We've got a drone rental firm asking for a folding eight-rotor camera drone with a three-axis gimbal, for mapping and filming. Hire customers set it down hard, pick it up by whatever sticks out, and fly from dusty sites, though only in dry weather. The firm and a few like it would take 150 a year. I want the build cost under €5,000, without camera, flight packs and radios.

With the propellers turning it has to stay inside a 1.1 m square. Folded, it must fit a case 550 x 550 x 650 mm inside; the gimbal and propellers can travel separately. It carries 6.8 kg underneath, gimbal included, and cameras up to 3.6 kg on the usual 1/4-20 screw. The everyday camera is 0.75 kg. Keep take-off under 15 kg. They already own flight packs and want to use two at a time: 22.2 V, 8,000 mAh, 170 x 70 x 50 mm, 1.1 kg each, EC5 plugs. Hover with the everyday camera should take about 1,300 W, so that they get more than ten minutes.

The camera has to pan round and round without winding anything up, look straight down, and send a live picture to the ground. Leave 50 mm under it on the landing spot, and design for 3 g landings. Arms should open and lock by hand, and nobody should be able to believe an arm is locked when it isn't. Their workshop needs to change a smashed arm in half an hour with hand tools.

## Design

**What has to be lifted**

I start with mass. I allow 4.3 kg for the airframe and 2.8 kg for the gimbal with its mount. Two packs add 2.2 kg and the largest camera 3.6 kg, so take-off is 12.9 kg, or 127 N. The everyday camera brings that to about 10 kg. The gimbal and large camera hang 6.4 kg under the craft, inside the 6.8 kg allowed.

The rough cases are a 3 g landing, 380 N in all, and a customer lifting the whole craft by one arm, 127 N at its tip.

**Eight rotors inside 1.1 m**

Eight 381 mm propellers side by side on a circle need a radius of 381/(2 sin 22.5°) = 498 mm, so the craft would be 1.38 m across. I therefore put them in four pairs, one above and one below each arm. With motors 596 mm apart lengthwise and 574 mm across, the propellers sweep 977 x 955 mm. The lower propeller works in disturbed air, and that is the price.

A 457 mm propeller would also fit and would hover on less power. For the same thrust, though, it turns slower and needs 457/381 = 1.2 times the torque, which means eight heavier motors. I chose 381 mm to save that weight, but the check below shows that it costs too much hover power. The motors are direct-drive 400 rpm/V outrunners, rated 0.45 N m at about 7,000 rpm. Each has a 40 A speed controller.

**Arms that fold and cannot pretend to be locked**

The body is two 2 mm carbon plates 40 mm apart, with the arms turning on posts between them. A moulded shell would be stiffer, but it needs tools that 150 a year won't repay. Flat plates are routed straight from sheet, and one motor plate serves all eight places.

The arms are rectangular carbon tube, 38 x 22 mm with a 1.5 mm wall. Two speed controllers with a 3.5 mm web between them measure 18.5 x 26 mm, which fits the 19 x 35 mm inside. A round tube would need a 32 mm bore and would fold into a much wider bundle. Lifted by a rear arm's tip, the tube sees 127 N x 193 mm = 24.5 N m at its lock hole. That is 17 MPa, so the controllers and not strength set the section.

Each lock is an M5 thumb screw that threads into an aluminium insert bonded in the arm. Beyond the thread it has a 4 mm pilot that must enter a bush in the upper deck. If the arm is slightly out of place, the pilot meets the deck while the thread is still 0.45 mm short of the insert. The knob then stands 7 mm proud and turns freely, so a customer can see and feel that it isn't locked. A knob can still be tightened in an arm swung clear of the decks, or left loose in its bush, so a sealed switch sits in a printed cap over each bush. A tight knob's pilot ends 3 mm above the bush, and the switch, glued in over a gauge, closes only in the last 0.5 mm. The four switches are in series, and the flight controller won't start the motors while one is open. It looks at them only before take-off, so a broken lead can't stop the motors in the air. Each rear knob runs in a closed slot of the lower deck, whose end stops the arm at its flight position.

**Standing and landing**

A shelf 60 mm below the lower deck carries two aluminium battery trays and two splayed legs. The legs are 25 mm carbon tube with a 1 mm wall. At 3 g each takes 190 N. Where the tube leaves its sleeve this gives 190 x 81.5 = 15.5 N m sideways. With the large camera the weight also lies about 110 mm ahead of the legs, which adds 21 N m lengthwise; together that is 26 N m and 60 MPa. The leg's M4 lock screw holds 190 x 93.5/31 = 573 N, or 65 MPa.

The legs also fold outward, but then span about 1.2 m, so the craft goes into its case standing on them.

**A gimbal that turns without end**

Geared servos would be cheap, but their backlash shows in the picture. I use brushless direct drives, and the cost aim makes all three axes share one drive: a 57 mm housing, a frameless motor of 0.46 N m and two 6903 bearings. That torque holds a 3.6 kg camera 0.46/35 = 13 mm out of balance, so the pan arm, cradle and saddle all slide for balancing.

The roll drive is the hard-worked one. About 46 N hangs 191 mm from its rear bearing, and the bearings are 21.5 mm apart, so the front one carries 46 x 191/21.5 = 410 N. At 3 g that is 1.2 kN against a static rating of 2.55 kN.

The yoke is 282 mm wide with 2.5 mm walls. Milled from solid it would be mostly chips, so it is investment-cast in A356 and machined only at its faces, seats and holes. Its channel stays open for laying the leads. An aluminium strip with twenty screws then closes it into a box, which makes it stiff in torsion.

Power, control and video leads pass through hollow shafts, and a slip ring in the pan shaft allows endless turning. The gimbal has its own 14.4 V pack, so it can be tested on its own. It slides into a dovetail and is held by a thumb screw and a sprung plunger.

The dovetail hangs from a plate on four silicone isolators, 56 N/mm together. With 6.4 kg on them they resonate near 15 Hz, well below the 117 Hz of a rotor at 7,000 rpm. The plate lies above the shelf, so a torn isolator doesn't drop the camera.

**Current, assembly and repair**

I expect about 190 A at full throttle, which is 95 A through each 120 A plug. The stronger motors called for below need this sum again, for plugs, leads and controllers. Each pack feeds one distribution board, each board feeds four controllers, and links join the boards. Phase leads plug in at the arm's mouth, and the power leads have bullets between the decks.

Motors and arms are built first. Shelf, trays and legs are joined to the lower deck; then the arms go in and are plugged up, and the upper deck, with its lock switches on, and the bridge close the body. The gimbal is wired with its covers off and slid in. Propellers go on last.

To change an arm, the workshop unplugs the lock switches and satellite puck, frees the accessory socket glued under the upper deck, and removes the bridge and that deck, about twenty fasteners besides the knobs.

**Check against the brief**

- Flying size: met, 977 x 955 mm, or 1,053 x 1,091 mm with the larger propellers and wider decks.
- Case: met, 465 x 509 x 633 mm, or 521 mm long with the trays aft. Flight packs must come off first, because the folded motors take their place. So must the propellers, which are rigid, and their sixteen screws need a key.
- Take-off under 15 kg: met at an estimated 12.9 kg, or 13.3 kg with the full 6.8 kg underneath, to be weighed. Stronger motors, larger propellers and wider decks may add 1.7 kg to that; what they do add isn't known yet. Craft, everyday camera and radios, without flight packs, add up to 9.2 kg against my 8 kg budget. The 1.2 kg over stays open: the radios' 1.35 kg don't fly, but if they count, the craft must lose mass.
- 6.8 kg underneath, 3.6 kg camera: missed by calculation. The roll bearings, balance slides and 1/4-20 screw suit it, but the lift is short. At rated torque a motor gives 330 W. With 60% of that useful, a propeller lifts (0.279 x 198²)^(1/3) = 22 N. Eight, less 20% for sharing air, lift about 140 N against 130 N with the full 6.8 kg. The front rotors carry 1.13 times their share, so they must run above their rated torque even to hover. I wouldn't release the full payload before a thrust test. The motors must be stronger, at least 0.45 x 1.2 x 1.13 x 130/140 = 0.57 N m, or 0.64 N m if take-off grows to 15 kg, plus a steering reserve to be worked out, and should turn 457 mm propellers. Those would pass about 5 mm from packs on the aft trays, so the arms' pivots must move 30 mm outboard on wider decks, with the arms no longer than now. That leaves √(165² + 195²) - 457/2 = 27 mm between blade tip and pack corner.
- 1,300 W hover: missed by calculation. Taking each pair as one disc, 10 kg needs 98^1.5/√(2 x 1.225 x 0.456) = 920 W before any losses. With 60% of the shaft power useful and motors of 85% efficiency that becomes 1,800 W, and 80% of the packs' 355 Wh then lasts about nine and a half minutes. So the ten minutes are missed too, unless a flight test shows better. The larger propellers would bring 1,800 x 381/457 = 1,500 W and about eleven minutes, less what heavier motors take. Whether ten are left must be shown in flight, and I'd ask the firm whether the power will do.
- Their flight packs: plugs and room are right. The strap slots span only 70.5 mm over their outer edges against a 70 mm pack, so the strap has to bend under its edges; to be tried with a real pack.
- Endless pan, straight down, live picture: met in travel; tilt reaches 190° down. The picture has its transmitter, but its range isn't shown. Europe allows 25 mW at 5.8 GHz without a licence, so the 600 mW must come down or the firm must hold one. Clearance from the gimbal battery to the legs is only 16 to 18 mm, and sway on the isolators may use most of it. To be tested in hard flying.
- 50 mm underneath: met, 106 mm with the everyday camera and the gimbal level. For a tall camera the saddle goes down by up to 33 mm, and its levers then still stand about 80 mm up. A limp gimbal rolled far over clears the ground by about 50 mm. Legs 50 mm shorter would leave it only a few millimetres, and would bring the levers under 50 mm once the saddle was more than about 15 mm lower.
- 3 g landing: to be tested. Leg tube, lock screw and roll bearings hold by calculation in a level landing: 60 MPa where wrapped carbon bears several hundred, 65 MPa where 7075-T6 yields at about 500, and 1.2 of 2.55 kN. The leg brackets, trays and printed leg joints, and a landing on one end of a skid, need drop tests.
- Lifting by one arm: the tube holds by calculation, as even three times its 17 MPa, at the hole's edge, is little for carbon. The decks take up to 127 x 218/41 = 675 N at a front lock, and how they bend is to be tested. Lifting by a leg, a propeller or the gimbal, which pulls on the isolators, must be worked out before release.
- Opening and locking by hand: met. No false lock: met with the lock switches. Without them it would be met only for an arm near its place. One swung clear of the decks lets its knob screw tight, though it then can't reach its place; and a knob that is in its bush but not screwed tight shows only by standing proud under the deck. Neither closes its switch, so the motors don't start. A knob within its last 0.6 turn does close it, but its pilot then stands at least 2.5 mm through the bush and holds the arm.
- Arm change in half an hour: to be tested.
- Dust: to be tested. The bearings are shielded, but the motors are open for cooling.
- €5,000: not costed. Before release it needs a priced parts list for 150 a year, stronger motors included. The shared drive, common motor plate, routed plates and cast yoke serve it.

One more burden falls on the hire crew: for cameras over 1 kg the battery trays and legs must be bolted on 56 mm further aft.

The model below still has the smaller rotors, the weaker motors and the narrower decks with the arms' old pivots. The steering reserve, the motors that give it, and the outlines, arm stops and lead loops of the wider decks have still to be worked out. I won't release it for hire until all of these are put right.

design.py (build123d, millimetres) builds the pieces and their assembly, and ends with product, the parts list, where each made piece names the folder of its shop programs. Its other words: bodies: what moves as one, the first standing still; joins: how the copies of a body hold; joints: a tree, each at 0 in the pose drawn; stops: copies that meet at the end of a range; cables: drawn only; order: each copy with the way it comes from, and how far; show: about six seconds of the product at work; carries: the load of its use; yearly: how many are made in a year; spec: the ratings, loads, sizes and flows of such a product; drives: what moves each axis; tools: tool points with their payload; balances: it walks, flies, swims or balances. Part 1 of 4:

FILE: design.py
"""Folding coaxial octocopter with a three-axis camera gimbal. The nose points to -x, the craft's left side to -y."""
from functools import cache
from math import asin, atan2, cos, degrees, hypot, radians, sin, tan

from build123d import *


# ---------------------------------------------------------------- materials and fasteners
CARBON_STOCK = "3K carbon fibre and epoxy, 50 GPa or more"  # plates quasi-isotropic, tubes roll-wrapped; the sections hold for nothing weaker, and no phenolic is flown
CARBON = "phenolic laminate"
ALU = "aluminium 6061-T6"
STAINLESS = "stainless steel 303"
HARD_ALU = "aluminium 7075-T6"  # also in trays and skids
PITCH = {2.5: 0.45, 3: 0.5, 4: 0.7, 5: 0.8, 6: 1, 10: 1}  # M10 is fine
CLEAR = {2.5: 2.7, 3: 3.2, 4: 4.3, 5: 5.3}
LEAD_IN, SEAT_LEAD_IN, SINK_D, RACE_GAP = 0.3, 0.5, 6.8, 0.05
SHOULDER_R = 0.2  # the fillet at a shaft's bearing shoulder, which the corner of a 695 or 6903 clears
PLATE_T = 2

# ---------------------------------------------------------------- body
ARM_Z = 503
DECK_GAP, SHELF_GAP = 40, 60
LOWER_Z = ARM_Z - DECK_GAP / 2 - PLATE_T  # each plate's level is its underside
UPPER_Z = ARM_Z + DECK_GAP / 2
SHELF_Z = LOWER_Z - SHELF_GAP - PLATE_T
POST_D, POST_THREAD, STUD_L = 6, 8, 8
PIVOT_D, PIVOT_WASHER_D, PIVOT_WASHER_T, LOCK_WASHER_T = 7, 18, 1.2, 1  # the pivot washers are squeezed to 1, and drag with about 1.9 N m
LOCK_D, LOCK_THREAD, PILOT_D, PILOT_HOLE, BUSH_HOLE = 5, 8.5, 4, 4.2, 6.4  # an arm's lock knob screws into its root insert, and the knob's pilot enters a bush in the upper deck
KEEPER, KEEPER_SEAT = (3.5, 1.5), (6.5, 1.8)  # the O-ring that grips the pilot, and its seat
# Half outlines run from the nose to the tail; a pair of points is an arc through the first to the second.
DECK_EDGE = [(-206, 0), ((-211, 66), (-227, 127)), (-200, 149), (-142, 95), ((-137, 88), (-135, 80)), (-135, 35), ((-133.5, 31.5), (-130, 30)),
             (-50, 30), ((-46.5, 31.5), (-45, 35)), (-45, 60), ((-43, 65), (-38, 67)), ((86, 79), (198, 131)), (208, 128), (228, 103), ((206, 54), (199, 0))]
DECK_RAMP = (0.6, 30)  # depth and angle of the chamfer round each deck's inner edge, which leads an arm's lock washers back between the decks
SPINE_Y = (4, 16)
SPINE_SLOTS = [(-184, -170), (-162, -140), (-128, -104), (-92, -72), (-56, -34), (-20, 4), (20, 44), (60, 84), (108, 124), (132, 156), (170, 180)]
REAR_WINDOW = (84, 150, 28, 58)
TAIL_WINDOW = [(170, 27), (186, 27), (186, 52), (170, 42)]
UPPER_WINDOWS = [(-153, -143, 30, 50), (-35, -29, 35, 55), (20, 68, 30, 54)]
WING_SLIT = [(-178, 28), (-168, 28), (-168, 62), (-173, 82), (-178, 82)]
WIRE_WINDOW = (-170, -145, 31, 62)
SPARE_HOLES = [(-196, 25), (-196, 45), (-160, 72), (-10, 58), (10, 60), (76, 64), (76, 40), (160, 22), (176, 80), (-98, 24), (186, 106), (200, 92), (120, 74), (150, 84)]
BRIDGE_POSTS = [(-64, 19), (101, 19)]
DECK_POSTS = [(-194, 0), (-195, 68), (192, 0)]
CARRIER_SHIFT = 56  # for a camera over 1 kg the trays, with legs and packs, are bolted on one post further aft
TRAY_POSTS = [(-38, 36), (-38 + CARRIER_SHIFT, 36)]
SHELF_POSTS = [(-140, 24), (135, 20), (-38 + 2 * CARRIER_SHIFT, 36)]
SHELF_EDGE = [(-200, 0), (-200, 66), (-136, 66), (-118, 30), (-62, 30), (-50, 48), (90, 48), (104, 32), (124, 32), (140, 56), (176, 56), (176, 0)]
SHELF_WINDOWS = [(-188, -148, 43, 61), (-188, -176, 25, 38), (-170, -160, 25, 38), (146, 168, 36, 50)]
SHELF_SLOTS = [(-188, -172), (-164, -142), (-112, -84), (0, 22), (44, 70), (80, 106)]
WALL_X, WALL_Y, WALL_TABS, TAB_W = (-50, 75), 43, (-18, 56), 12
BRIDGE_W = 48

# ---------------------------------------------------------------- arms
ARM_H, ARM_W, ARM_WALL, ARM_R = 38, 22, 1.5, 2
MOTOR_X, MOTOR_Y = 298, 287
PIVOT = {"front": (-184, 101), "rear": (163, 61)}
REACH = {"front": 218, "rear": 263}
SPREAD = {"front": degrees(atan2(MOTOR_Y - 101, 184 - MOTOR_X)), "rear": degrees(atan2(MOTOR_Y - 61, MOTOR_X - 163))}
FOLDED = {"front": 0, "rear": 180}
AFT_ANGLE = 39.5
TAIL = {"front": 12, "rear": 20}
LOCK_R = {"front": 41, "rear": 70}
STOP_OFFSET, ARM_STOP_H = (ARM_W + POST_D) / 2, 8
INSERT_W, INSERT_END, INSERT_RIM = 10, 9, 3  # bonded root insert
BOND = 0.15
INSERT_H = ARM_H - 2 * (ARM_WALL + BOND)
TUBE_SHORT, TIP_BOLT = 24, 37  # back from the motor's axis
MOUNT_EDGE = [(-46, 13), (-30, 23), (0, 28), (24, 25), (32, 15)]
MOUNT_POSTS = [(25, 15), (-29, STOP_OFFSET + 0.1)]
ESC, ESC_BACK, ESC_LEADS = (55, 7.5, 26), 110, (8, 0, -8)  # speed controllers lie in the arms
PHASE_SOCKET, PHASE_PITCH, PHASE_DROP, PHASE_PLUG = (13, 6, 16.6), 5.3, 7.8, (3.5, 6, 5, 7)  # their sockets lie in the arm's mouth; the plug's pin and body, each diameter and length
CARRIER_POST, CARRIER_WEB = (6, ARM_H - 2 * ARM_WALL - 0.2), (3.5, 10, ESC_BACK - TIP_BOLT + 15)  # thickness, height and length of the web
CARRIER_STOP = (2.5, ARM_H - 1)  # a bar that meets the arm's end

# ---------------------------------------------------------------- rotor motors, from the foot up
FOOT_PCD, VENT_D, VENT_R, LEAD_HOLE = 25, 7, 16, 8
LEAD_WELL = (20, 41, 4)  # room for the phase leads under the winding: inner and outer diameter, floor
MOTOR_BEARING = (5, 13, 4, 7.6)  # 695: bore, outside, width, inner ring
MOTOR_BEARINGS_Z, SHIM, CLIP_T, CLIP_ROOM = (0, 22), (5.05, 7, 0.3), 0.7, 11  # shim and E-clip lie under the foot, where the clip goes on sideways, in a hole of the plate
BASE_PROFILE = [(5.25, 4), (6.495, 4), (6.495, 0.3), (6.8, 0), (19.5, 0), (22.5, 3), (22.5, 6), (9.5, 6), (9.5, 9.5), (8, 9.5), (8, 25.7), (7.7, 26), (6.8, 26), (6.495, 25.7), (6.495, 22), (5.25, 22)]
BELL_PROFILE = [(2.5, 30.5), (11, 30.5), (20.5, 26), (20.5, 23.6), (21.75, 23.6), (21.75, 25), (23, 25), (23, 26.5), (21.5, 28), (10, 33.5), (10, 35), (2.5, 35)]
BELL_WINDOW, BELL_WINDOWS, GRUB_Z = [(10.4, -3.6), (18, -8), (20, 0), (18, 8), (10.4, 3.6)], 6, 32.7
SEAT_R = 2.496  # 5 g5: the shaft slips through both bearings
SHAFT_PROFILE = [(0, -2.3), (2.2, -2.3), (SEAT_R, -2), (SEAT_R, -1.05), (2, -1.05), (2, -SHIM[2]), (SEAT_R, -SHIM[2]), (SEAT_R, 26), (3.5, 26), (3.5, 30.5), (2.515, 30.5), (2.515, 34.2), (1.98, 34.8), (1.98, 40.2), (1.7, 40.5), (0, 40.5)]
MOTOR_H, STATOR_Z, STATOR_D, STATOR_H, SLOTS, POLES = 35, 9.5, 40, 14, 18, 24
HUB_D, HUB_T, PROP_BOLTS = 20, 3, 12
CAP_PROFILE = [(2, 0), (9.5, 0), (9.5, 1.5), (9, 2), (2, 2)]
# Blade stations: radius, leading edge, trailing edge, blade angle, thickness. From 38 mm out the angle is that of a 114 mm pitch, a little eased.
BLADE = [(7, 6.8, -6.8, 0, 2.6), (14, 6.3, -6.6, 1, 2.7), (21, 6, -7.5, 5, 2.8), (27, 6.3, -12, 13, 2.9), (33, 7, -24, 20, 3), (39, 8, -31, 22, 3), (47, 9, -32, 20.5, 3), (58, 9.3, -29, 17.3, 2.8),
         (75, 9, -24.5, 13.6, 2.5), (100, 8, -19.5, 10.3, 2.1), (125, 6.8, -15, 8.3, 1.8), (150, 5.3, -11, 6.9, 1.5), (170, 3.8, -8, 6.1, 1.2), (183, 2.2, -5.6, 5.7, 1), (190.5, 0, -3, 5.5, 0.7)]
PROP_ANGLES = {"front right": (-16, -38), "front left": (59, 49), "rear right": (80, 47), "rear left": (-48, -65)}

# ---------------------------------------------------------------- carrier and legs
TRAY_T, TRAY_X, TRAY_Y = 3, (-43, 38), (12, 162)
TRAY_Z = SHELF_Z - TRAY_T
CROSS_X, CROSS_D, CROSS_L, TUBE_WALL = -22, 25, 340, 1
CLAMP_Y, CLAMP_BOLTS, CLAMP_L, CLAMP_W, CLAMP_H, CLAMP_SLIT = (20, 152), 31, 39, 8, 16, 0.6
CROSS_Z = TRAY_Z - CLAMP_H
STRAP_X, STRAP_W, STRAP_T, STRAP_SLOTS = -8, 20, 1.5, (54, 120)
LEG_X, LEG_Y, LEG_DROP, LEG_PIVOT_D, SPLAY = 14, 146, 13, 4.1, 12
LEG_Z = TRAY_Z - LEG_DROP
LEG_D, SKID_D, SKID_L, SKID_CAP_D, SKID_CAP_L, SKID_CAP_BORE = 25, 16, 440, 26, 29, 15.3
FLOOR_Z = -50  # the floor's level while all is placed, which keeps a lowered saddle and a limp gimbal off it; at the end all is lifted until the floor is z = 0
LEG_L = (LEG_Z - FLOOR_Z - SKID_CAP_D / 2) / cos(radians(SPLAY))  # pivot to skid
LUG_T, LUG_R, SLEEVE_R, SLEEVE_END, SOCKET_TOP, LEG_LOCK_Z, LEG_BOLT_Z = 12, 8, 14.5, 58, 36, 31, 48
SLEEVE_PROFILE = [(0, LUG_R), (10.2, LUG_R), (10.2, -22), (SLEEVE_R, -26), (SLEEVE_R, 0.5 - SLEEVE_END), (SLEEVE_R - 0.5, -SLEEVE_END), (12.85, -SLEEVE_END), (12.55, 0.3 - SLEEVE_END), (12.55, -SOCKET_TOP), (0, -SOCKET_TOP)]
LEG_WASHER, LEG_WASHER_SEAT = (13, 1.3), (13.5, 1)  # squeezed to 1.05, two of them hold a folded leg with about 0.8 N m
BRACKET_W, BRACKET_IN, BRACKET_OUT, BRACKET_SLOT, TONGUE_T, TONGUE_END = 28, -20, 14, (-12.5, -16), 6.5, 38
BRACKET_SCREWS = [(x, y) for x in (-10, 10) for y in (-14, 8)]
LEG_FOLD = 90 - SPLAY + degrees(atan2(LEG_DROP, TRAY_Y[1] - LEG_Y) - asin(LUG_R / hypot(LEG_DROP, TRAY_Y[1] - LEG_Y)))  # until the lug meets the tray's edge
TEE_H, TEE_BOLTS, TEE_SEAT, TEE_R = 40, (14.5, 33), 10, 15
LEG_TUBE_L = round(LEG_L - SOCKET_TOP - TEE_SEAT, 1)
LEG_HOLES = [(SOCKET_TOP - LEG_BOLT_Z, CLEAR[3]), *((SOCKET_TOP + z - LEG_L, CLEAR[2.5]) for z in TEE_BOLTS)]
KNOB_D, KNOB_T, KNOB_FLUTES = 17, 4, (6, 5, 1.5)  # count, diameter and depth
ARM_KNOB = dict(d=LOCK_D, neck=16, shank=11.2, thread=8.7, tip=49)  # lengths below and above the shoulder
LEG_KNOB = dict(d=4, neck=11.5, shank=TONGUE_T + 8, thread=8, tip=0)
KNOB_PROUD = ARM_KNOB["tip"] - PLATE_T - DECK_GAP + 0.2  # away from its bush the pilot stands under the upper deck, and the thread falls short of the insert
LOCK_SWITCH, SWITCH_Z = (13, 5.5, 7), ARM_KNOB["tip"] - DECK_GAP - 2 * PLATE_T  # a tight knob's pilot ends so far above the upper deck, and presses the switch there
SWITCH_CAP = (16, 13, 9.2, 1.5)  # length between the centres of its round ends, width outside and inside, roof

# ---------------------------------------------------------------- electrics
POWER_X, POWER_BOARD, POWER_T, POWER_SPACER, BOARD_R = -100, (56, 52), 1.6, 15, 4
POWER_HOLES = [(x, y) for x in (-10, 10) for y in (-20, 20)]
POWER_Z = [LOWER_Z - k * (POWER_SPACER + POWER_T) for k in (1, 2)]
ESC_PADS, MAIN_PADS, AUX_PADS = (23, 21, 13), (22.5, 4.2), (0, 21)  # x, y of plus, y of minus; x, +-y; x, +-y
CONTROLLER_X, POWER_UNIT_X, RECEIVER_X, LAMP_X, PUCK_X = 5, 64, 132, 168, -8
POWER_TIE, SIGNAL_TIE, TIE_Z = {"front": (-140, 41), "rear": (54, 24)}, {"front": (-122, 24), "rear": (64, 32)}, 7.5  # under and on the lower deck
MAIN_TIE, MAIN_TIE_Z, TIE_LUG, TIE_BASE_T = (-160, 23.5), 9.3, 12, 2.8
TIE_SCREWS = [*((x, y + TIE_LUG) for x, y in POWER_TIE.values()), (MAIN_TIE[0] - TIE_LUG, MAIN_TIE[1])]
BULLET = (5, 20)  # a mated pair in its sleeve; the arm's half is 4.2 across, and passes the root insert
VIDEO_AT, ANTENNA_Y, ACCESSORY_AT = (142, -2), -11, (120, -24)
PLUGS = {"left": ((-178, -88, 316), (0.5, 0, -0.87), (0.87, 0, 0.5)), "right": ((-176, 144, 327), (0.1, 0.8, -0.6), (0, 0.6, 0.8))}

# ---------------------------------------------------------------- gimbal, about its pan axis: x runs aft, y to the right
PAN_X, PAN_POSE, ROLL_POSE = -98, 50, 6
GIMBAL_POSTS, GIMBAL_POST_L, POST_WAY = (26, 23), 44, 10  # the posts pass through the shelf, whose holes end their sway
# The posts hang from a plate that stands on four soft isolators, 56 N/mm in all, and keeps inside the folded propellers.
# It sinks 0.65 (19.6 Hz) with this camera and 1.15 (14.7 Hz) with 3.6 kg
ISOLATOR, ISOLATOR_STUD, ISOLATOR_SPOTS = (10, 10), 8, [(-54, 26), (47, 34)]
DAMPER_EDGE = [(-48, 8), (-60, 20), (-60, 31), (-48, 31), (-48, 18), (-36, 18), (-32, 29), (25, 29), (43, 39), (53, 39), (53, 29), (32, 17)]
DAMPER_WINDOW, DAMPER_T = (46, 38, 9), 3
DAMPER_Z = SHELF_Z + PLATE_T + ISOLATOR[1]
GIMBAL_PLATE_Z = DAMPER_Z - GIMBAL_POST_L - PLATE_T
MOUNT, DOVETAIL, DOVETAIL_PLAY = (62, 92, 12), (36, 8, 60), 0.15  # width at the mouth, depth and angle
CATCH_Z, CATCH_POCKET, PLUNGER = 4.5, (4.5, 17), (6, 12, 6)  # pocket: diameter, floor; plunger: thread, its length, stroke
MOUNT_Z = GIMBAL_PLATE_Z - MOUNT[2]
HUB_H, HUB_FLOOR, HUB_WELL_R, JACK_D, JACK_Z = 19, 12.5, 14, 6, 15.8  # the well takes the spindle bolt and the video socket
HUB_TOP = HUB_H + DOVETAIL[1] - 0.2
PAN_HUB_PROFILE = [(7.51, 0.3), (7.8, 0), (26.5, 0), (27, 0.5), (27, HUB_TOP), (HUB_WELL_R, HUB_TOP), (HUB_WELL_R, HUB_FLOOR), (7.51, HUB_FLOOR)]
DISC_D, DISC_T, DISC_BORE, DISC_PCD, REGISTER = 57, 5, 30, 40, (33.02, 1.2)  # the register centres the drive
PAN_FACE = MOUNT_Z - HUB_H - 1 - DISC_T
AXIS_Z, ROLL_FACE, TILT_X, TILT_FACE = 157, 86, -80, -111
HUB_Y = -16  # the roll axis, in the yoke's own y: it passes through the centre of mass of yoke, tilt drive, cradle and camera
ROLL_RANGE, TILT_RANGE, STOP_R, STOP_PIN, STOP_DEPTH = (-110, 110), (-190, 105), 12.5, (4, 12), {"roll": 8, "tilt": 7}  # stop pins
# One drive serves all three axes
DRIVE_BEARING = (17, 30, 7, 21.2)  # 6903, 2.55 kN static; with 3.6 kg the roll drive's front one carries 410 N, and 1.2 kN in a landing at 3 g
IDLER_BEARING = (15, 24, 5, 17.9)  # 6802
DRIVE_BEARINGS_Z, DRIVE_L, DRIVE_PORT_Z, DRIVE_PORT_D, DRIVE_STATOR, DRIVE_SEAM_Z = (0, 21.5), 40, 36, 5, (9, 12), 22
PORT_SLIT = 3.6  # the port is open to the rim, so that a lead is laid in with its plug on
SHIELD_Z, WAVE_GAP, SHIELD_HOLE_D, SHIELD_HOLE_R = (23.5, 28), 0.6, 7, 21
MAGNET, MAGNET_Z, MAGNET_T, SENSOR_R = (12, 24), 28.8, 2.5, 10.8  # the angle sensor lies over the ring's face, in 117 mT radial and 52 mT tangential
HOUSING_PROFILE = [(13, -1), (16.2, -1), (16.49, -0.7), (16.49, 0), (28, 0), (28.5, 0.5), (28.5, 39.7), (28.2, DRIVE_L), (26.3, DRIVE_L), (26, 39.7), (26, SHIELD_Z[0]), (25.03, SHIELD_Z[0]),
                   (25.03, 9), (23.5, 9), (23.5, 6.5), (15.3, 6.5), (14.995, 6.2), (14.995, 0), (13, 0)]
SHIELD_LIP = DRIVE_BEARINGS_Z[1] + DRIVE_BEARING[2] + WAVE_GAP  # the rear bearing floats in the shield, on a wave washer
SHIELD_PROFILE = [(15.3, 21.5), (16.5, 21.5), (16.5, SHIELD_Z[0]), (25.5, SHIELD_Z[0]), (26.04, 24.3), (26.04, SHIELD_Z[1]), (16.5, SHIELD_Z[1]), (16.5, 30), (13, 30), (13, SHIELD_LIP),
                  (15.015, SHIELD_LIP), (15.015, 21.8)]
SPINDLE_PROFILE = [(4.5, -18), (7, -18), (7.5, -17.5), (7.5, -5.5), (8.2, -5.5), (8.5, -5.2), (8.5, 7), (10, 7), (10, 21.5), (8.5, 21.5), (8.5, 28.5), (8.2, MAGNET_Z), (6, MAGNET_Z),
                   (6, 31), (5.7, MAGNET_Z + MAGNET_T), (4.5, MAGNET_Z + MAGNET_T)]
# A hollow M10 x 1 bolt in the pan and roll spindles clamps hub, spacer and inner ring against the spindle's shoulder; its head lies on z = 0
BOLT_D, BOLT_L, BOLT_HEAD, BOLT_KEY, BOLT_WELL, SPINDLE_THREAD, SPACER_Z = 10, 9, (20, 3), 6, 22, 11, -DISC_T - 1
BOLT_PROFILE = [(0, -BOLT_L), (4.3, -BOLT_L), (5, 0.7 - BOLT_L), (5, -1.6), (4.3, -1.6), (4.3, 0), (BOLT_HEAD[0] / 2, 0), (BOLT_HEAD[0] / 2, BOLT_HEAD[1] - 0.5), (BOLT_HEAD[0] / 2 - 0.5, BOLT_HEAD[1]), (0, BOLT_HEAD[1])]
END_CAP_PROFILE = [(0, 39), (25.65, 39), (25.95, 39.3), (25.95, DRIVE_L), (28.5, DRIVE_L), (28.5, 40.8), (27.3, 42), (13.5, 42), (13, 42.5), (0, 42.5)]
FLAT_Z, FLAT_W, FLAT_R, CAP_PCD, STANDOFF_L, STANDOFF_STUD = -12, 5, 6.7, 40, 5, 4
DRIVER_D, DRIVER_HOLE, DRIVER_T, DRIVER_Z, PHASE_PADS = 49, 7.2, 1, SHIELD_Z[1] + STANDOFF_L, [(-12.9, 15.2), (-9.5, 16.5), (-6.1, 17.8)]
DRIVER_SOCKETS = {"in": (13, 0), "out": (-2, -17.5), "video": (-10, 7.5)}
IDLER_PROFILE = [(4.5, -18), (7, -18), (7.5, -17.5), (7.5, 6), (8.75, 6), (8.75, 7.5), (4.5, 7.5)]
IDLER_CAP_PROFILE = [(0, 0), (11.6, 0), (12.02, 0.5), (12.02, 2), (15, 2), (15, 2.6), (14.4, 3.2), (0, 3.2)]
IDLER_D, IDLER_BORE, IDLER_SEAT, IDLER_Y = 32, 21, 23.99, (110, 129)
PAN_ARM_W, PAN_ARM_Z, PAN_ARM_END, PAN_ARM_STEP, PAN_ARM_WALL, PAN_PORT_X = 28, (307, 343), 165, 46, 2.5, 120
UPRIGHT_W, UPRIGHT_BACK, UPRIGHT_TOP, UPRIGHT_BAY, UPRIGHT_WALL = 42, 126, 350, (193, 292), 2.5
PAN_LEVER_X, SLIDE_PLAY, RELIEF_D = 106, 0.1, 8.4
# A screw in the upright runs in a closed slot of the arm. The left slot keeps the battery 16 from the legs. The right one balances 3.6 kg and takes the screw only
# with the carrier in its aft place, which leaves 18
PAN_STOP, PAN_TRAVEL, PAN_SLOT_W = (98, 326), {-1: (-5, 10), 1: (-5, 43)}, 4.5
WAIST, WAIST_DEPTH = [(91, 182), (123, 182), (123, 231), (91, 219)], 1  # the upright's flanks are sunk above the roll drive
PORT_X, PORT_Z, PORT_DEPTH = (93, 107), [(235, 245), (248, 258), (262, 279)], 0.6  # the three service ports on its left are blind
PAN_ARM_BAY, BULKHEAD_X, BULKHEAD_T, CABLE_WAY, PAN_COVER_T, PAN_COVER_SCREW_Y, PAN_COVER_THREAD = (33, PAN_ARM_END - 3), 59, 8, 7, 3, 6.5, 8
COVER_T, COVER_Z, COVER_SCREWS = 4, (186, 304), [(y, z) for y in (-15, 15) for z in (190, 298)]
CONTROL_BOARD, CONTROL_T, CONTROL_Z, CONTROL_HOLES = (90, 34), 1.6, 242, [(x, y) for x in (-38, 38) for y in (-12, 12)]
LEDGE_X, LEDGE_GAP, LAMP_AT, PIPE_D, AERIAL_HOLE = 95.5, 70, (0, 14), 3, (-23, -4.5)
BIND_AT, BIND_HOLE = (8, 7), 2  # a pin through this hole presses the radio's bind button
FRONT_T, FRONT_Z, FRONT_SCREWS = 3, (197, 299), [(y, z) for y in (-16, 16) for z in (202, 232, 294)]
FRONT_WALL, AERIAL_WINDOW, AERIAL = 4, 22, (40, 8, 1.2)  # the radio's aerial lies behind the plastic front cover
PACK_Z, PACK_BACK, PACK_SCREWS, PACK_PORT_Z, PACK_PORT_D, SOCKET_L = (141, 275), 166, [(-12, 282), (12, 282)], 240, 11, 10
PACK_PLUG, PACK_PLUG_PITCH, PACK_PLUG_H = 20, 5, 20.5  # the control board's XT30: its place over the board's middle, its pitch and its mated height
YOKE_H, YOKE_WALL, YOKE_ROOF, YOKE_HUB_D, YOKE_FACE, STRIP_T = 30, 2.5, 3, 40, ROLL_FACE + SPACER_Z, 1.5
STRIP_Z = STRIP_T - YOKE_H / 2
YOKE_FRONT, IDLER_ROOF = 51, (75, 0)  # from this y on the channel takes only the video lead, and ends at this z
HATCH, HATCH_X, HATCH_SCREW_Y = (17, 42), 60, 16
HUB_SLOT, HUB_SLOT_Y = (16, 4, 1), 17  # height, width and depth of the two slots in the hub's front
YOKE_OUTSIDE = [(TILT_X + 16, -153), (TILT_X + 42, -153), (TILT_X + 47, -128), (26, -128), (72, -98), (72, 98), (26, 128), (TILT_X, 128)]  # a duct behind the tilt drive leads to its cable port
YOKE_INSIDE = [(TILT_X, 115), (22, 115), (59, 90), (59, HUB_Y + 30), (YOKE_FRONT, HUB_Y + 22), (YOKE_FRONT, HUB_Y - 22), (59, HUB_Y - 30), (59, -90), (22, -115),
               (TILT_X + 38, -115), (TILT_X + 30, -106), (TILT_X + 16, -106)]
YOKE_CHANNEL = [(TILT_X + 32, -150), (TILT_X + 39.5, -150), (TILT_X + 44.5, -125.5), (25, -125.5), (69.5, -96.5), (69.5, 96.5), (25, 125.5), (TILT_X + 9, 125.5),
                (TILT_X + 9, 117.5), (23, 117.5), (61.5, 91.5), (61.5, HUB_Y + 29), (54, HUB_Y + 21), (54, HUB_Y - 21), (61.5, HUB_Y - 29), (61.5, -91.5), (23, -117.5), (TILT_X + 32, -117.5)]
YOKE_BENDS, OUTER_CORNERS = (34, 22), len(YOKE_OUTSIDE)  # outer and inner radius
# The cover's screws go into bosses on the channel's two walls in turn, and the leads wind between them; the duct is notched at the tilt drive's port
YOKE_SCREWS = [*((x, s * y) for x, y in ((69.5, 42), (61.5, 58), (69.5, 76), (49, 100), (39, 116.5), (14, 117.5), (-4, 125.5), (-22, 117.5)) for s in (1, -1)),
               (69.5, 6), (61.5, 24), (TILT_X + 20, 125.5), (TILT_X + 31.5, -130)]
YOKE_WAY = [(67, 58), (64, 76), (62, 92), (53, 104), (36, 112), (14, 123), (-4, 120), (-22, 123)]
YOKE_BOSS_D, YOKE_THREAD, DUCT_NOTCH, STRIP_ENDS = 5, 5.5, ((TILT_X + 20, TILT_X + 36), (-154, -141), 3), {-1: TILT_X + 26.5, 1: TILT_X + 9}
POST_Y, HEAD_D, HEAD, HEAD_SOCKET = 93, 26, (22, 21, 36), 18
HEAD_EARS, HEAD_PINCH = (20, 18), [(y, 13.5) for y in (-5, 5)]  # length and top of the ears; their screws
HEAD_GRUB_Y, SPINDLE_SEAT = TILT_FACE - FLAT_Z + POST_Y, 15.02
CRADLE_POST_D, CRADLE_POST_L, RAIL_D, RAIL_X, RAIL_Z, TUBE_PLAY = 17, 78, 14, 19, 104, 0.1
CROSS_CLAMP_EDGE, CROSS_CLAMP_H, PINCH_Y, RAIL_SEAT, SLIT = [(28, -21), (28, 0), (9, 4.5), (9, 15.5)], 19, 11.5, 17, 1.5
RAIL_L = 2 * (POST_Y - 21 + RAIL_SEAT) - 0.4
TICK, TICK_PITCH, RAIL_TICKS, POST_TICKS = (1, 0.2), 5, (RAIL_L / 2 - 60, 25), (5, 11)  # width and depth; first place and count
PLUG_PROFILE = [(0, 0), (8.7, 0), (9.5, 0.8), (9.5, 4), (7.45, 4), (7.45, 9.5), (7, 10), (0, 10)]
LENS_Y, LENS_Z, CAMERA_X, CAMERA_Z = -8, 169, 10, 131  # the camera's socket lies behind the tilt axis
SADDLE, SADDLE_Z, CHEEK_T, SADDLE_DECK, SADDLE_LEVER_Z = (60, 70), (84, 126), 8, 113, 90
THUMB_X, PLUNGER_X, THUMB_Z = -12, 8, 121.7
SLIDE_Z, SLIDE_L, SLIDE_W, SLIDE_FLANGE = 116, 70, 38, 3
LENS_HOLES, LENS_HOLE_Z = (-10, 0, 10), 124.5
SLIDE_GROOVE, SLIDE_RAMP = (54, 4.4, 2.2), (6, 2.5)  # the closed groove takes thumb screw and safety plunger
SENSOR_BOX, SENSOR_BOX_Z, SENSOR_SCREWS = (54, 53.8, 15), 80, (2, 20)


# ================================================================ features that many pieces share
def pairs(points):
    """The points and their mirror images across y = 0."""
    return [(x, s * y) for x, y in points for s in ((1, -1) if y else (1,))]


def polar(r, angle, centre=(0, 0)):
    return centre[0] + r * cos(radians(angle)), centre[1] + r * sin(radians(angle))


def ring(r, count, start=0):
    return [polar(r, start + 360 * k / count) for k in range(count)]


def aim(origin, z_dir=(0, 0, 1), x_dir=None):
    return Plane(origin, x_dir=x_dir, z_dir=z_dir).location


def outline(points, radius=0, plane=Plane.XY):
    with BuildSketch(plane) as sketch:
        with BuildLine():
            Polyline(*points, close=True)
        make_face()
        if radius:
            fillet(sketch.vertices(), radius)
    return sketch.sketch


def symmetric(half):
    return half + [(x, -y) for x, y in reversed(half)]


def revolved(profile):
    revolve(outline(profile, plane=Plane.XZ), Axis.Z)


def rod(start, way, d, length, mode=Mode.ADD):
    with Locations(aim(start, way)):
        Cylinder(d / 2, length, align=(Align.CENTER, Align.CENTER, Align.MIN), mode=mode)


def hole(mouth, way, d, depth):
    rod(mouth, way, d, depth, Mode.SUBTRACT)


def seat(mouth, way, d, depth):
    """A bore that something fits in, with its lead-in."""
    hole(mouth, way, d, depth)
    with Locations(aim(mouth, way)):
        Cone(d / 2 + SEAT_LEAD_IN, d / 2 - 1, SEAT_LEAD_IN + 1, align=(Align.CENTER, Align.CENTER, Align.MIN), mode=Mode.SUBTRACT)


def tapped(mouth, way, d, depth):
    """A blind thread, with the tap drill's run-out under it."""
    hole(mouth, way, d, depth)
    hole(mouth, way, round(d - PITCH[d], 2), depth + 3 * PITCH[d])


def reamed(mouth, way, d, depth):
    """A blind pin hole, with the pilot drill's run-out under it."""
    hole(mouth, way, d, depth)
    hole(mouth, way, d - 0.25, depth + 1)


def block(x, y, z, radius=0, along=Axis.Z, mode=Mode.ADD):
    """A box between three pairs of coordinates, its edges along one axis rounded."""
    with BuildPart() as box:
        with Locations((sum(x) / 2, sum(y) / 2, sum(z) / 2)):
            Box(abs(x[1] - x[0]), abs(y[1] - y[0]), abs(z[1] - z[0]))
        if radius:
            fillet(box.edges().filter_by(along) if along else box.edges(), radius)
    add(box.part, mode=mode)


def windows(boxes, radius=2.5):
    """Rounded openings (x0, x1, y0, y1) on both sides of y = 0."""
    for x0, x1, y0, y1 in boxes:
        with Locations(*pairs([((x0 + x1) / 2, (y0 + y1) / 2)])):
            RectangleRounded(x1 - x0, y1 - y0, radius, mode=Mode.SUBTRACT)


def holes(points, d):
    with Locations(*points):
        Circle(d / 2, mode=Mode.SUBTRACT)


def disc_bore(plane, start, end):
    """The hole in a drive's disc. It leaves a lug for the stop pin, whose way is two degrees longer at each end than the axis turns."""
    flanks = [[polar(STOP_PIN[0] / 2, angle + 90 * s, polar(r, angle)) for r in (5, DISC_BORE)[::s]] for angle, s in ((end + 2, 1), (start - 2, -1))]
    with BuildPart() as part:
        with BuildSketch(plane) as room:
            Circle(DISC_BORE / 2)
            add(outline([*flanks[0], polar(2 * DISC_BORE, (start + end) / 2 + 180), *flanks[1]]), mode=Mode.SUBTRACT)
            Circle(STOP_R - 2.5)
            fillet([v for flank in room.edges().filter_by(GeomType.LINE) for v in flank.vertices()], 1.6)
        extrude(amount=DISC_T)
    return part.part


def dovetail(width):
    """Section of the quick release, from its mouth at z = 0 up."""
    _, depth, angle = DOVETAIL
    flare = depth / tan(radians(angle))
    return [(width / 2, 0), (width / 2 + flare, depth), (-width / 2 - flare, depth), (-width / 2, 0)]


def make_turned(profile):
    with BuildPart() as part:
        revolved(profile)
    return part.part


def make_tube(d, wall, length, ticks=(0, 0)):
    """ticks: the first place and the count of a scale on its +x side."""
    with BuildPart() as part:
        rod((0, 0, 0), (0, 0, 1), d, length)
        hole((0, 0, 0), (0, 0, 1), d - 2 * wall, length)
        if ticks[1]:
            with Locations(*[(d / 2, 0, ticks[0] + TICK_PITCH * k) for k in range(ticks[1])]):
                Box(2 * TICK[1], d, TICK[0], mode=Mode.SUBTRACT)
    return part.part


# ================================================================ body plates
def beside_arm(end, angle, along, side):
    return polar(side * STOP_OFFSET, angle + 90, polar(along, angle, PIVOT[end]))


# Two low studs on the lower deck stop a front arm, folded and spread; two posts stop a rear arm.
ARM_STOPS = [beside_arm("front", FOLDED["front"], 40, -1), beside_arm("front", SPREAD["front"], 36, 1)]
STOP_POSTS = [beside_arm("rear", AFT_ANGLE, 44, -1), beside_arm("rear", FOLDED["rear"], 157, 1)]
LOCK_HOLES = [polar(LOCK_R[end], angle, PIVOT[end]) for end, angle in SPREAD.items()]
CLAMP_HOLES = [[(CROSS_X + s * CLAMP_BOLTS / 2, y) for s in (-1, 1)] for y in CLAMP_Y]
HANGERS = pairs([(PAN_X + s * GIMBAL_POSTS[0], GIMBAL_POSTS[1]) for s in (-1, 1)])
ISOLATORS = pairs([(PAN_X + x, y) for x, y in ISOLATOR_SPOTS])
TAB_SLOTS = pairs([(x, WALL_Y) for x in WALL_TABS])


def deck_blank():
    """Outline and openings that both decks have."""
    with BuildSketch() as sketch:
        with BuildLine():
            last = DECK_EDGE[0]
            for to in DECK_EDGE[1:]:
                last = (ThreePointArc(last, *to) if isinstance(to[0], tuple) else Line(last, to)) @ 1
            mirror(about=Plane.XZ)
        make_face()
        windows([(x0, x1, *SPINE_Y) for x0, x1 in SPINE_SLOTS], 3.5)
        windows([REAR_WINDOW])
        for s in (1, -1):
            add(outline([(x, s * y) for x, y in TAIL_WINDOW], 2), mode=Mode.SUBTRACT)
        holes(pairs(DECK_POSTS + STOP_POSTS + BRIDGE_POSTS), CLEAR[3])
        holes(pairs(PIVOT.values()), CLEAR[4])
        holes(pairs(SPARE_HOLES), 2.2)
    return sketch.sketch


def deck_ramp(face):
    depth, angle = DECK_RAMP
    chamfer(face.outer_wire().edges(), depth / tan(radians(angle)), depth, reference=face)


def make_upper_deck():
    with BuildPart() as part:
        with BuildSketch():
            add(deck_blank())
            windows(UPPER_WINDOWS)
            for s in (1, -1):
                add(outline([(x, s * y) for x, y in WING_SLIT], 2), mode=Mode.SUBTRACT)
            holes(pairs(LOCK_HOLES), BUSH_HOLE)
        extrude(amount=PLATE_T)
        deck_ramp(part.faces().sort_by(Axis.Z)[0])
    return part.part


def make_lower_deck():
    with BuildPart() as part:
        with BuildSketch():
            add(deck_blank())
            windows([WIRE_WINDOW])
            holes(pairs(LOCK_HOLES[:1]), CLEAR[LOCK_D])
            way = [polar(LOCK_R["rear"], angle, PIVOT["rear"]) for angle in (AFT_ANGLE, (AFT_ANGLE + SPREAD["rear"]) / 2, SPREAD["rear"])]
            for s in (1, -1):  # a rear arm's knob runs in this slot, and stops the arm at its flight place
                SlotArc(Edge.make_three_point_arc(*[(x, s * y) for x, y in way]), CLEAR[LOCK_D], mode=Mode.SUBTRACT)
            holes(pairs(SHELF_POSTS + TRAY_POSTS + ARM_STOPS + TIE_SCREWS) + [(POWER_X + x, y) for x, y in POWER_HOLES], CLEAR[3])
            with Locations(*TAB_SLOTS):
                SlotOverall(TAB_W + PLATE_T + 0.2, PLATE_T + 0.2, mode=Mode.SUBTRACT)
        extrude(amount=PLATE_T)
        deck_ramp(part.faces().sort_by(Axis.Z)[-1])
    return part.part


def make_shelf():
    with BuildPart() as part:
        with BuildSketch():
            add(outline(symmetric(SHELF_EDGE[1:-1]), 3))
            windows(SHELF_WINDOWS)
            windows([(x0, x1, *SPINE_Y) for x0, x1 in SHELF_SLOTS], 3.5)
            holes(pairs(SHELF_POSTS + TRAY_POSTS + [(x + aft, y) for x, y in CLAMP_HOLES[0] for aft in (0, CARRIER_SHIFT)]) + ISOLATORS, CLEAR[3])
            holes(HANGERS, POST_WAY)
            with Locations(*TAB_SLOTS):
                SlotOverall(TAB_W + PLATE_T + 0.2, PLATE_T + 0.2, mode=Mode.SUBTRACT)
        extrude(amount=PLATE_T)
    return part.part


def make_side_wall():
    with BuildPart() as part:
        with BuildSketch():
            with Locations((sum(WALL_X) / 2, 0)):
                RectangleRounded(WALL_X[1] - WALL_X[0], SHELF_GAP - 0.2, 1.5)
            with Locations(*[(x, 0) for x in WALL_TABS]):
                RectangleRounded(TAB_W, SHELF_GAP + 2 * PLATE_T - 0.4, 0.6)
            with Locations((54, -5)):
                SlotOverall(18, 4, mode=Mode.SUBTRACT)
        extrude(amount=PLATE_T)
    return part.part


def make_bridge():
    (front, _), (rear, _) = BRIDGE_POSTS
    with BuildPart() as part:
        with BuildSketch():
            with Locations(((front + rear) / 2, 0)):
                RectangleRounded(rear - front + 12, BRIDGE_W, 4)
            holes(pairs(BRIDGE_POSTS), CLEAR[3])
            windows([(x, x + 20, *SPINE_Y) for x in (22, 48, 74)], 3.5)
            for s in (1, -1):
                with Locations(Location((-45, s * 9), s * -45)):
                    SlotOverall(18, 4, mode=Mode.SUBTRACT)
        extrude(amount=PLATE_T)
    return part.part


def make_tray():
    """Takes a 170 x 70 x 50 pack, lying fore and aft. Turned over, it serves the other side."""
    with BuildPart() as part:
        with BuildSketch():
            with Locations((sum(TRAY_X) / 2, sum(TRAY_Y) / 2)):
                RectangleRounded(TRAY_X[1] - TRAY_X[0], TRAY_Y[1] - TRAY_Y[0], 4)
            holes(TRAY_POSTS + CLAMP_HOLES[0] + CLAMP_HOLES[1] + [(LEG_X + x, LEG_Y + y) for x, y in BRACKET_SCREWS], CLEAR[3])
            with Locations(*[(STRAP_X, y) for y in STRAP_SLOTS]):
                RectangleRounded(STRAP_W + 4, 4.5, 1.6, mode=Mode.SUBTRACT)
            with Locations(*[(-22, y) for y in range(66, 112, 8)]):
                SlotOverall(24, 4, mode=Mode.SUBTRACT)
            with Locations((20, 70), (20, 103)):
                RectangleRounded(18, 26, 3, mode=Mode.SUBTRACT)
        extrude(amount=TRAY_T)
    return part.part


def make_carrier_strip():
    with BuildPart() as part:
        with BuildSketch():
            with Locations((CROSS_X, 0)):
                RectangleRounded(CLAMP_L + 2, 2 * CLAMP_Y[1] + 12, 4)
            holes(pairs(CLAMP_HOLES[0] + CLAMP_HOLES[1]), CLEAR[3])
            windows([(CROSS_X - 11, CROSS_X + 11, y, y + 50) for y in (32, 90)], 5)
        extrude(amount=PLATE_T)
    return part.part


def post_profile(d, length):
    return [(0, 0), (d / 2 - LEAD_IN, 0), (d / 2, LEAD_IN), (d / 2, length - LEAD_IN), (d / 2 - LEAD_IN, length), (0, length)]


POSTS = {"Deck post": (POST_D, DECK_GAP, 3), "Short post": (POST_D, ARM_H, 3), "Shelf post": (POST_D, SHELF_GAP, 3), "Gimbal post": (POST_D, GIMBAL_POST_L, 3),
         "Pivot post": (PIVOT_D - 0.05, DECK_GAP, 4)}


def make_post(name):
    d, length, thread = POSTS[name]
    with BuildPart() as part:
        revolved(post_profile(d, length))
        tapped((0, 0, 0), (0, 0, 1), thread, POST_THREAD + 1.5)
        tapped((0, 0, length), (0, 0, -1), thread, POST_THREAD + 1.5)
    return part.part


def bridge_post_profile():
    """Its M3 stud passes through the upper deck into the post under it."""
    return [(0, -STUD_L), (1.1, -STUD_L), (1.5, 0.4 - STUD_L), (1.5, 0), (POST_D / 2, 0), *post_profile(POST_D, ARM_H)[3:]]


def make_bridge_post():
    with BuildPart() as part:
        revolved(bridge_post_profile())
        tapped((0, 0, ARM_H), (0, 0, -1), 3, POST_THREAD + 1.5)
    return part.part

def knob_profile(d, neck, shank, thread, tip):
    """A thumb screw, with a plain pilot up to tip; its shoulder lies at z = 0."""
    foot, r, pilot = -neck - KNOB_T, d / 2, PILOT_D / 2
    end = [(pilot, tip - 0.5), (pilot - 0.5, tip), (0, tip)] if tip else [(0, shank)]
    return [(0, foot), (KNOB_D / 2 - 1, foot), (KNOB_D / 2, foot + 1), (KNOB_D / 2, -neck - 1), (KNOB_D / 2 - 1, -neck), (r + 2, -neck), (r + 2, 0), (r, 0), (r, shank - 0.5), (r - 0.5, shank), *end]


def make_knob(sizes):
    with BuildPart() as part:
        revolved(knob_profile(**sizes))
        count, d, deep = KNOB_FLUTES
        for x, y in ring((KNOB_D + d) / 2 - deep, count):
            hole((x, y, -sizes["neck"]), (0, 0, -1), d, KNOB_T)
    return part.part


# ================================================================ arms and rotors
def arm_holes(end):
    return (0, PIVOT_D + 0.2), (LOCK_R[end], CLEAR[LOCK_D]), (REACH[end] - TIP_BOLT, CLEAR[3])


def make_arm(end):
    """The pivot is the origin; the motor lies along +x."""
    with BuildPart() as part:
        with BuildSketch(Plane.YZ.offset(-TAIL[end])):
            RectangleRounded(ARM_W, ARM_H, ARM_R)
            RectangleRounded(ARM_W - 2 * ARM_WALL, ARM_H - 2 * ARM_WALL, ARM_R - ARM_WALL, mode=Mode.SUBTRACT)
        extrude(amount=TAIL[end] + REACH[end] - TUBE_SHORT)
        for x, d in arm_holes(end):
            hole((x, 0, ARM_H / 2), (0, 0, -1), d, ARM_H)
    return part.part


def make_root_insert(end):
    high = INSERT_H / 2
    with BuildPart() as part:
        block((-INSERT_END, LOCK_R[end] + INSERT_END), (-INSERT_W / 2, INSERT_W / 2), (-high, high), 1.5, Axis.Y)
        block((7, LOCK_R[end] - 6), (-INSERT_W, INSERT_W), (INSERT_RIM - high, high - INSERT_RIM), 5.5, Axis.Y, Mode.SUBTRACT)
        seat((0, 0, high), (0, 0, -1), PIVOT_D, 2 * high)
        hole((LOCK_R[end], 0, high), (0, 0, -1), PILOT_HOLE, 2 * high)
        hole((LOCK_R[end], 0, -high), (0, 0, 1), LOCK_D, LOCK_THREAD)
        hole((LOCK_R[end], 0, high), (0, 0, -1), *KEEPER_SEAT)
    return part.part


def make_controller_carrier():
    """Slides into the arm's tip with a speed controller on each side of its web; its post, at the origin, takes the two tip bolts, and its nose the phase sockets."""
    (side, high), (thick, web, long), mouth = CARRIER_POST, CARRIER_WEB, TIP_BOLT - TUBE_SHORT
    with BuildPart() as part:
        with BuildSketch(Plane.XZ) as tee:
            Rectangle(side, high)
            with Locations((mouth, 0)):
                Rectangle(long + mouth, web, align=(Align.MAX, Align.CENTER))
                Rectangle(*CARRIER_STOP, align=(Align.MIN, Align.CENTER))
            fillet([v for v in tee.vertices() if -side < v.X < mouth + 1 and abs(v.Y) < web], 4.2)
        extrude(amount=side / 2, both=True)
        for s in (-1, 1):
            block((-long, -side / 2), (s * thick / 2, s * side), (-high, high), mode=Mode.SUBTRACT)
            tapped((0, 0, s * high / 2), (0, 0, -s), 3, POST_THREAD)
    return part.part


def make_motor_plate():
    with BuildPart() as part:
        with BuildSketch():
            add(outline(symmetric(MOUNT_EDGE), 8))
            holes([(0, 0)], CLIP_ROOM)
            holes([(-VENT_R, 0)], LEAD_HOLE + 1)
            holes(pairs(MOUNT_POSTS + [(-TIP_BOLT, 0)]), CLEAR[3])
            with PolarLocations(FOOT_PCD / 2 + 1, 4, 45):
                SlotOverall(10, CLEAR[3], mode=Mode.SUBTRACT)
            with PolarLocations(14.5, 3, -90, 180, endpoint=True):
                SlotOverall(12, 2.4, mode=Mode.SUBTRACT)
        extrude(amount=PLATE_T)
    return part.part


def make_motor_base():
    with BuildPart() as part:
        revolved(BASE_PROFILE)
        with BuildSketch(Plane.XY.offset(LEAD_WELL[2])):
            Circle(LEAD_WELL[1] / 2)
            holes([(0, 0)], LEAD_WELL[0])
        extrude(amount=STATOR_Z, mode=Mode.SUBTRACT)
        for x, y in ring(FOOT_PCD / 2, 4, 45):  # motor foot: 4 x M3 on a 25 mm circle
            hole((x, y, 0), (0, 0, 1), 3, 6)
        for x, y in ring(VENT_R, 4):
            hole((x, y, 0), (0, 0, 1), VENT_D - 1, 6)
        hole((-VENT_R, 0, 0), (0, 0, 1), LEAD_HOLE, 6)
    return part.part


def bell_windows():
    with BuildSketch() as sketch:
        with PolarLocations(0, BELL_WINDOWS, 30):
            add(outline(BELL_WINDOW, 1.7))
    return sketch.sketch


def make_bell():
    with BuildPart() as part:
        revolved(BELL_PROFILE)
        extrude(bell_windows(), MOTOR_H, mode=Mode.SUBTRACT)
        for s in (-1, 1):  # propeller face: 2 x M3, 12 apart
            hole((s * PROP_BOLTS / 2, 0, MOTOR_H), (0, 0, -1), 3, 6)
        hole((0, 13, GRUB_Z), (0, -1, 0), 2.5, 13)
    return part.part


def make_prop_cap():
    with BuildPart() as part:
        revolved(CAP_PROFILE)
        for s in (-1, 1):
            hole((s * PROP_BOLTS / 2, 0, 0), (0, 0, 1), CLEAR[3], 2)
    return part.part


def make_wound_stator():
    with BuildPart() as part:
        with BuildSketch():
            Circle(11)
            with PolarLocations(STATOR_D / 2 - 4.8, SLOTS, 10):
                Rectangle(9, 2)
            with PolarLocations(STATOR_D / 2 - 0.8, SLOTS, 10):
                Rectangle(1.2, 5.2)
            holes([(0, 0)], 16.06)
        extrude(amount=STATOR_H)
        with BuildSketch(Plane.YZ.offset(11.6)) as coil:
            with Locations((0, STATOR_H / 2)):
                SlotOverall(STATOR_H + 5, 3.8, rotation=90)
        turns = extrude(amount=6.4, mode=Mode.PRIVATE)
        with PolarLocations(0, SLOTS, 10):
            add(turns)
    return part.part


def make_magnet_ring():
    with BuildPart() as part:
        revolved([(21.8, -2.5), (23, -2.5), (23, STATOR_H + 1.5), (21.8, STATOR_H + 1.5)])
        with BuildSketch():
            with PolarLocations(21.2, POLES):
                Rectangle(1.6, 4.2)
        extrude(amount=STATOR_H)
    return part.part


def blade_section(r, lead, trail, angle, thick, hand):
    """An aerofoil that hangs from its leading edge, level with the hub."""
    chord, drop = lead - trail, tan(radians(angle))
    place = lambda along, up: (r, hand * (lead - along * chord), HUB_T / 2 - along * chord * drop + up * thick)
    back = [(0, 0), (0.06, 0.3), (0.3, 0.52), (0.65, 0.4), (1, 0.06)]
    belly = [(1, -0.06), (0.65, -0.25), (0.3, -0.42), (0.06, -0.26), (0, 0)]
    return Wire([Edge.make_spline([Vector(place(*p)) for p in back], parameters=[0, 1, 3, 5.5, 8]), Edge.make_line(place(*back[-1]), place(*belly[0])),
                 Edge.make_spline([Vector(place(*p)) for p in belly], parameters=[0, 2.5, 5, 7, 8])])


def make_propeller(hand):
    """15 x 4.5 inch; hand 1 turns anticlockwise, seen from above."""
    blade = Solid.make_loft([blade_section(*station, hand) for station in BLADE])
    with BuildPart() as part:
        rod((0, 0, 0), (0, 0, 1), HUB_D, HUB_T)
        with PolarLocations(0, 2):
            add(blade)
        for x, d in ((0, 4), (-PROP_BOLTS / 2, CLEAR[3]), (PROP_BOLTS / 2, CLEAR[3])):
            hole((x, 0, -1), (0, 0, 1), d, HUB_T + 2)
    return part.part


# ================================================================ carrier and legs
def make_clamp_half():
    """The tube's axis is the origin; two halves leave a slit between them."""
    with BuildPart() as part:
        with BuildSketch():
            with Locations((0, (CLAMP_H + CLAMP_SLIT / 2) / 2)):
                RectangleRounded(CLAMP_L, CLAMP_H - CLAMP_SLIT / 2, 0.8)
            holes([(0, 0)], CROSS_D)
        extrude(amount=CLAMP_W / 2, both=True)
        for s in (-1, 1):
            hole((s * CLAMP_BOLTS / 2, 0, 0), (0, 1, 0), CLEAR[3], CLAMP_H)
    return part.part


def splayed(y, down):
    """A point of the leg, in the bracket's y and z."""
    return polar(y, SPLAY, polar(down, SPLAY - 90))


def make_leg_bracket():
    """The pivot is the origin and +y points outboard. The tongue is the leg's stop, and takes its lock screw."""
    inner, outer = -SLEEVE_R - TONGUE_T, -SLEEVE_R
    side = [(BRACKET_IN, LEG_DROP), (BRACKET_IN, -8), splayed(inner, 16), splayed(inner, TONGUE_END), splayed(outer, TONGUE_END), splayed(outer, 8), (6, -11), (BRACKET_OUT, -3), (BRACKET_OUT, LEG_DROP)]
    with BuildPart() as part:
        extrude(outline(side, plane=Plane.YZ), BRACKET_W / 2, both=True)
        fillet(part.edges().filter_by(Axis.X).sort_by_distance((0, *splayed(outer, 8)))[0], 3.2)
        block((-LUG_T / 2 - 0.05, LUG_T / 2 + 0.05), (BRACKET_SLOT[0], 20), (BRACKET_SLOT[1], LEG_DROP), 4.2, mode=Mode.SUBTRACT)
        hole((-BRACKET_W / 2, 0, 0), (1, 0, 0), 4, BRACKET_W / 2)
        hole((0, 0, 0), (1, 0, 0), LEG_PIVOT_D, BRACKET_W / 2)
        hole((0, *splayed(inner, LEG_LOCK_Z)), (0, *polar(1, SPLAY)), CLEAR[4], TONGUE_T)
        for x, y in BRACKET_SCREWS:
            tapped((x, y, LEG_DROP), (0, 0, -1), 3, 8)
    return part.part


def make_leg_sleeve():
    with BuildPart() as part:
        revolved(SLEEVE_PROFILE)
        with BuildSketch(Plane.YZ) as waste:
            with Locations((0, -5)):
                Rectangle(40, 34)
            with Locations((0, -16)):
                SlotCenterToCenter(32, 2 * LUG_R, rotation=90, mode=Mode.SUBTRACT)
        extrude(amount=20, both=True, mode=Mode.SUBTRACT)
        for s in (-1, 1):
            block((s * LUG_T / 2, s * 20), (-20, 20), (-22, 20), mode=Mode.SUBTRACT)
            hole((0, s * (SLEEVE_R - 0.5), -LEG_BOLT_Z), (0, s, 0), 7, 1)
            hole((s * LUG_T / 2, 0, 0), (-s, 0, 0), *LEG_WASHER_SEAT)
        hole((-20, 0, 0), (1, 0, 0), LEG_PIVOT_D, 40)
        hole((0, -20, -LEG_BOLT_Z), (0, 1, 0), CLEAR[3], 40)
        tapped((0, -SLEEVE_R, -LEG_LOCK_Z), (0, 1, 0), 4, 11)
    return part.part


def make_leg():
    """Its upper end is the origin."""
    with BuildPart() as part:
        rod((0, 0, 0), (0, 0, -1), LEG_D, LEG_TUBE_L)
        hole((0, 0, 0), (0, 0, -1), LEG_D - 2 * TUBE_WALL, LEG_TUBE_L)
        for z, d in LEG_HOLES:
            hole((0, -20, z), (0, 1, 0), d, 40)
    return part.part


def make_tee():
    """The skid's axis is x. Both bores are closed all round; leg and skid are bonded in, and two bolts pass through the leg."""
    with BuildPart() as part:
        rod((0, 0, 0), (0, 0, 1), 2 * TEE_R, TEE_H)
        rod((-16, 0, 0), (1, 0, 0), SKID_D + 6, 32)
        block((-5, 5), (-TEE_R, TEE_R), (8, TEE_H), 1.5)
        seat((0, 0, TEE_H), (0, 0, -1), LEG_D + 2 * BOND, TEE_H - TEE_SEAT)
        seat((16, 0, 0), (-1, 0, 0), SKID_D + 2 * BOND, 32)
        for z in TEE_BOLTS:
            hole((0, -20, z), (0, 1, 0), 2.9, 40)
    return part.part


def make_skid_cap():
    """The skid's end lies at z = 0."""
    r, top = SKID_CAP_D / 2, 4 - SKID_CAP_L
    ribs = [p for z in (-5, -12, -19) for p in ((r, z + 1), (r - 2, z + 0.8), (r - 2, z - 0.8), (r, z - 1))]
    with BuildPart() as part:
        revolved([(0, 4), (r - 4, 4), (r - 1, 2.5), (r, 0), *ribs, (r, top + 1.5), (r - 1.5, top), (SKID_CAP_BORE / 2, top), (SKID_CAP_BORE / 2, 0), (0, 0)])
    return part.part


def make_strap():
    """An empty loop of 250 through both slots of a tray, with its other 100 lapped over it; z = 0 is the tray's underside. Tray and pack take 246."""
    a, b = STRAP_SLOTS
    left, right = a - STRAP_T / 2, b + STRAP_T / 2
    with BuildPart() as part:
        with BuildSketch(Plane.YZ) as loop:
            add(outline([(left, -STRAP_T), (right, -STRAP_T), (right, 9), (143, 36), (134, 63), (98, 52), (left, 14)]))
            fillet([v for v in loop.sketch_local.vertices() if v.Y > 0], 10)
            one, two = (offset(loop.sketch_local, -k * STRAP_T, kind=Kind.INTERSECTION, mode=Mode.PRIVATE) for k in (1, 2))
            add(two + (one - outline([(50, 22), (60, 14), (132, 56), (132, 70), (50, 70)])), mode=Mode.SUBTRACT)
        extrude(amount=STRAP_W / 2, both=True)
    return part.part


# ================================================================ gimbal
def make_damper_plate():
    """It lies over the shelf, so that the gimbal cannot fall if an isolator tears."""
    with BuildPart() as part:
        with BuildSketch():
            add(outline(symmetric(DAMPER_EDGE), 4))
            RectangleRounded(*DAMPER_WINDOW, mode=Mode.SUBTRACT)
            holes([(x - PAN_X, y) for x, y in HANGERS + ISOLATORS], CLEAR[3])
        extrude(amount=DAMPER_T)
    return part.part


def make_gimbal_plate():
    with BuildPart() as part:
        with BuildSketch():
            RectangleRounded(MOUNT[0], MOUNT[1] - 8, 5)
            holes([(x - PAN_X, y) for x, y in HANGERS], CLEAR[3])
            holes([(0, 0)], 14)
            windows([(-14, 14, 29, 35)])
        extrude(amount=PLATE_T)
    return part.part


def make_gimbal_mount():
    """The gimbal slides into its dovetail along y; a thumb screw clamps it from behind, and a plunger catches it from the front."""
    length, width, high = MOUNT
    with BuildPart() as part:
        block((-length / 2, length / 2), (-width / 2, width / 2), (0, high), 4)
        extrude(outline(dovetail(DOVETAIL[0]), plane=Plane.XZ), width, both=True, mode=Mode.SUBTRACT)
        for y in ((-41, -18), (-12, 12), (18, 41)):
            block((-17, 17), y, (0, high), 5.5, mode=Mode.SUBTRACT)
        for x, y in HANGERS:
            hole((x - PAN_X, y, 0), (0, 0, 1), CLEAR[3], high)
            hole((x - PAN_X, y, 0), (0, 0, 1), 6, 3.2)
        for s, d in ((1, 4), (-1, PLUNGER[0])):
            hole((s * length / 2, 0, CATCH_Z), (-s, 0, 0), d, length / 2)
    return part.part


def make_pan_hub():
    neck, (pocket, floor) = DOVETAIL[0] - DOVETAIL_PLAY, CATCH_POCKET
    with BuildPart() as part:
        revolved(PAN_HUB_PROFILE)
        with BuildSketch(Plane.XZ):
            with Locations((0, HUB_H)):
                Rectangle(60, DOVETAIL[1], align=(Align.CENTER, Align.MIN))
                add(outline(dovetail(neck)), mode=Mode.SUBTRACT)
        extrude(amount=30, both=True, mode=Mode.SUBTRACT)
        for s in (-1, 1):
            hole((s * floor, 0, HUB_H + CATCH_Z), (s, 0, 0), pocket, 10)
        hole((0, 0, SPACER_Z - FLAT_Z), (1, 0, 0), 4, 30)
        hole((16, 0, SPACER_Z - FLAT_Z), (1, 0, 0), 5, 14)
        hole((0, HUB_WELL_R - 1, JACK_Z), (0, 1, 0), JACK_D, 20)
    return part.part


def make_spindle_bolt():
    """The leads pass through its hexagon socket."""
    with BuildPart() as part:
        revolved(BOLT_PROFILE)
        with BuildSketch():
            RegularPolygon(BOLT_KEY / 2, 6, major_radius=False)
        extrude(amount=BOLT_L, both=True, mode=Mode.SUBTRACT)
    return part.part
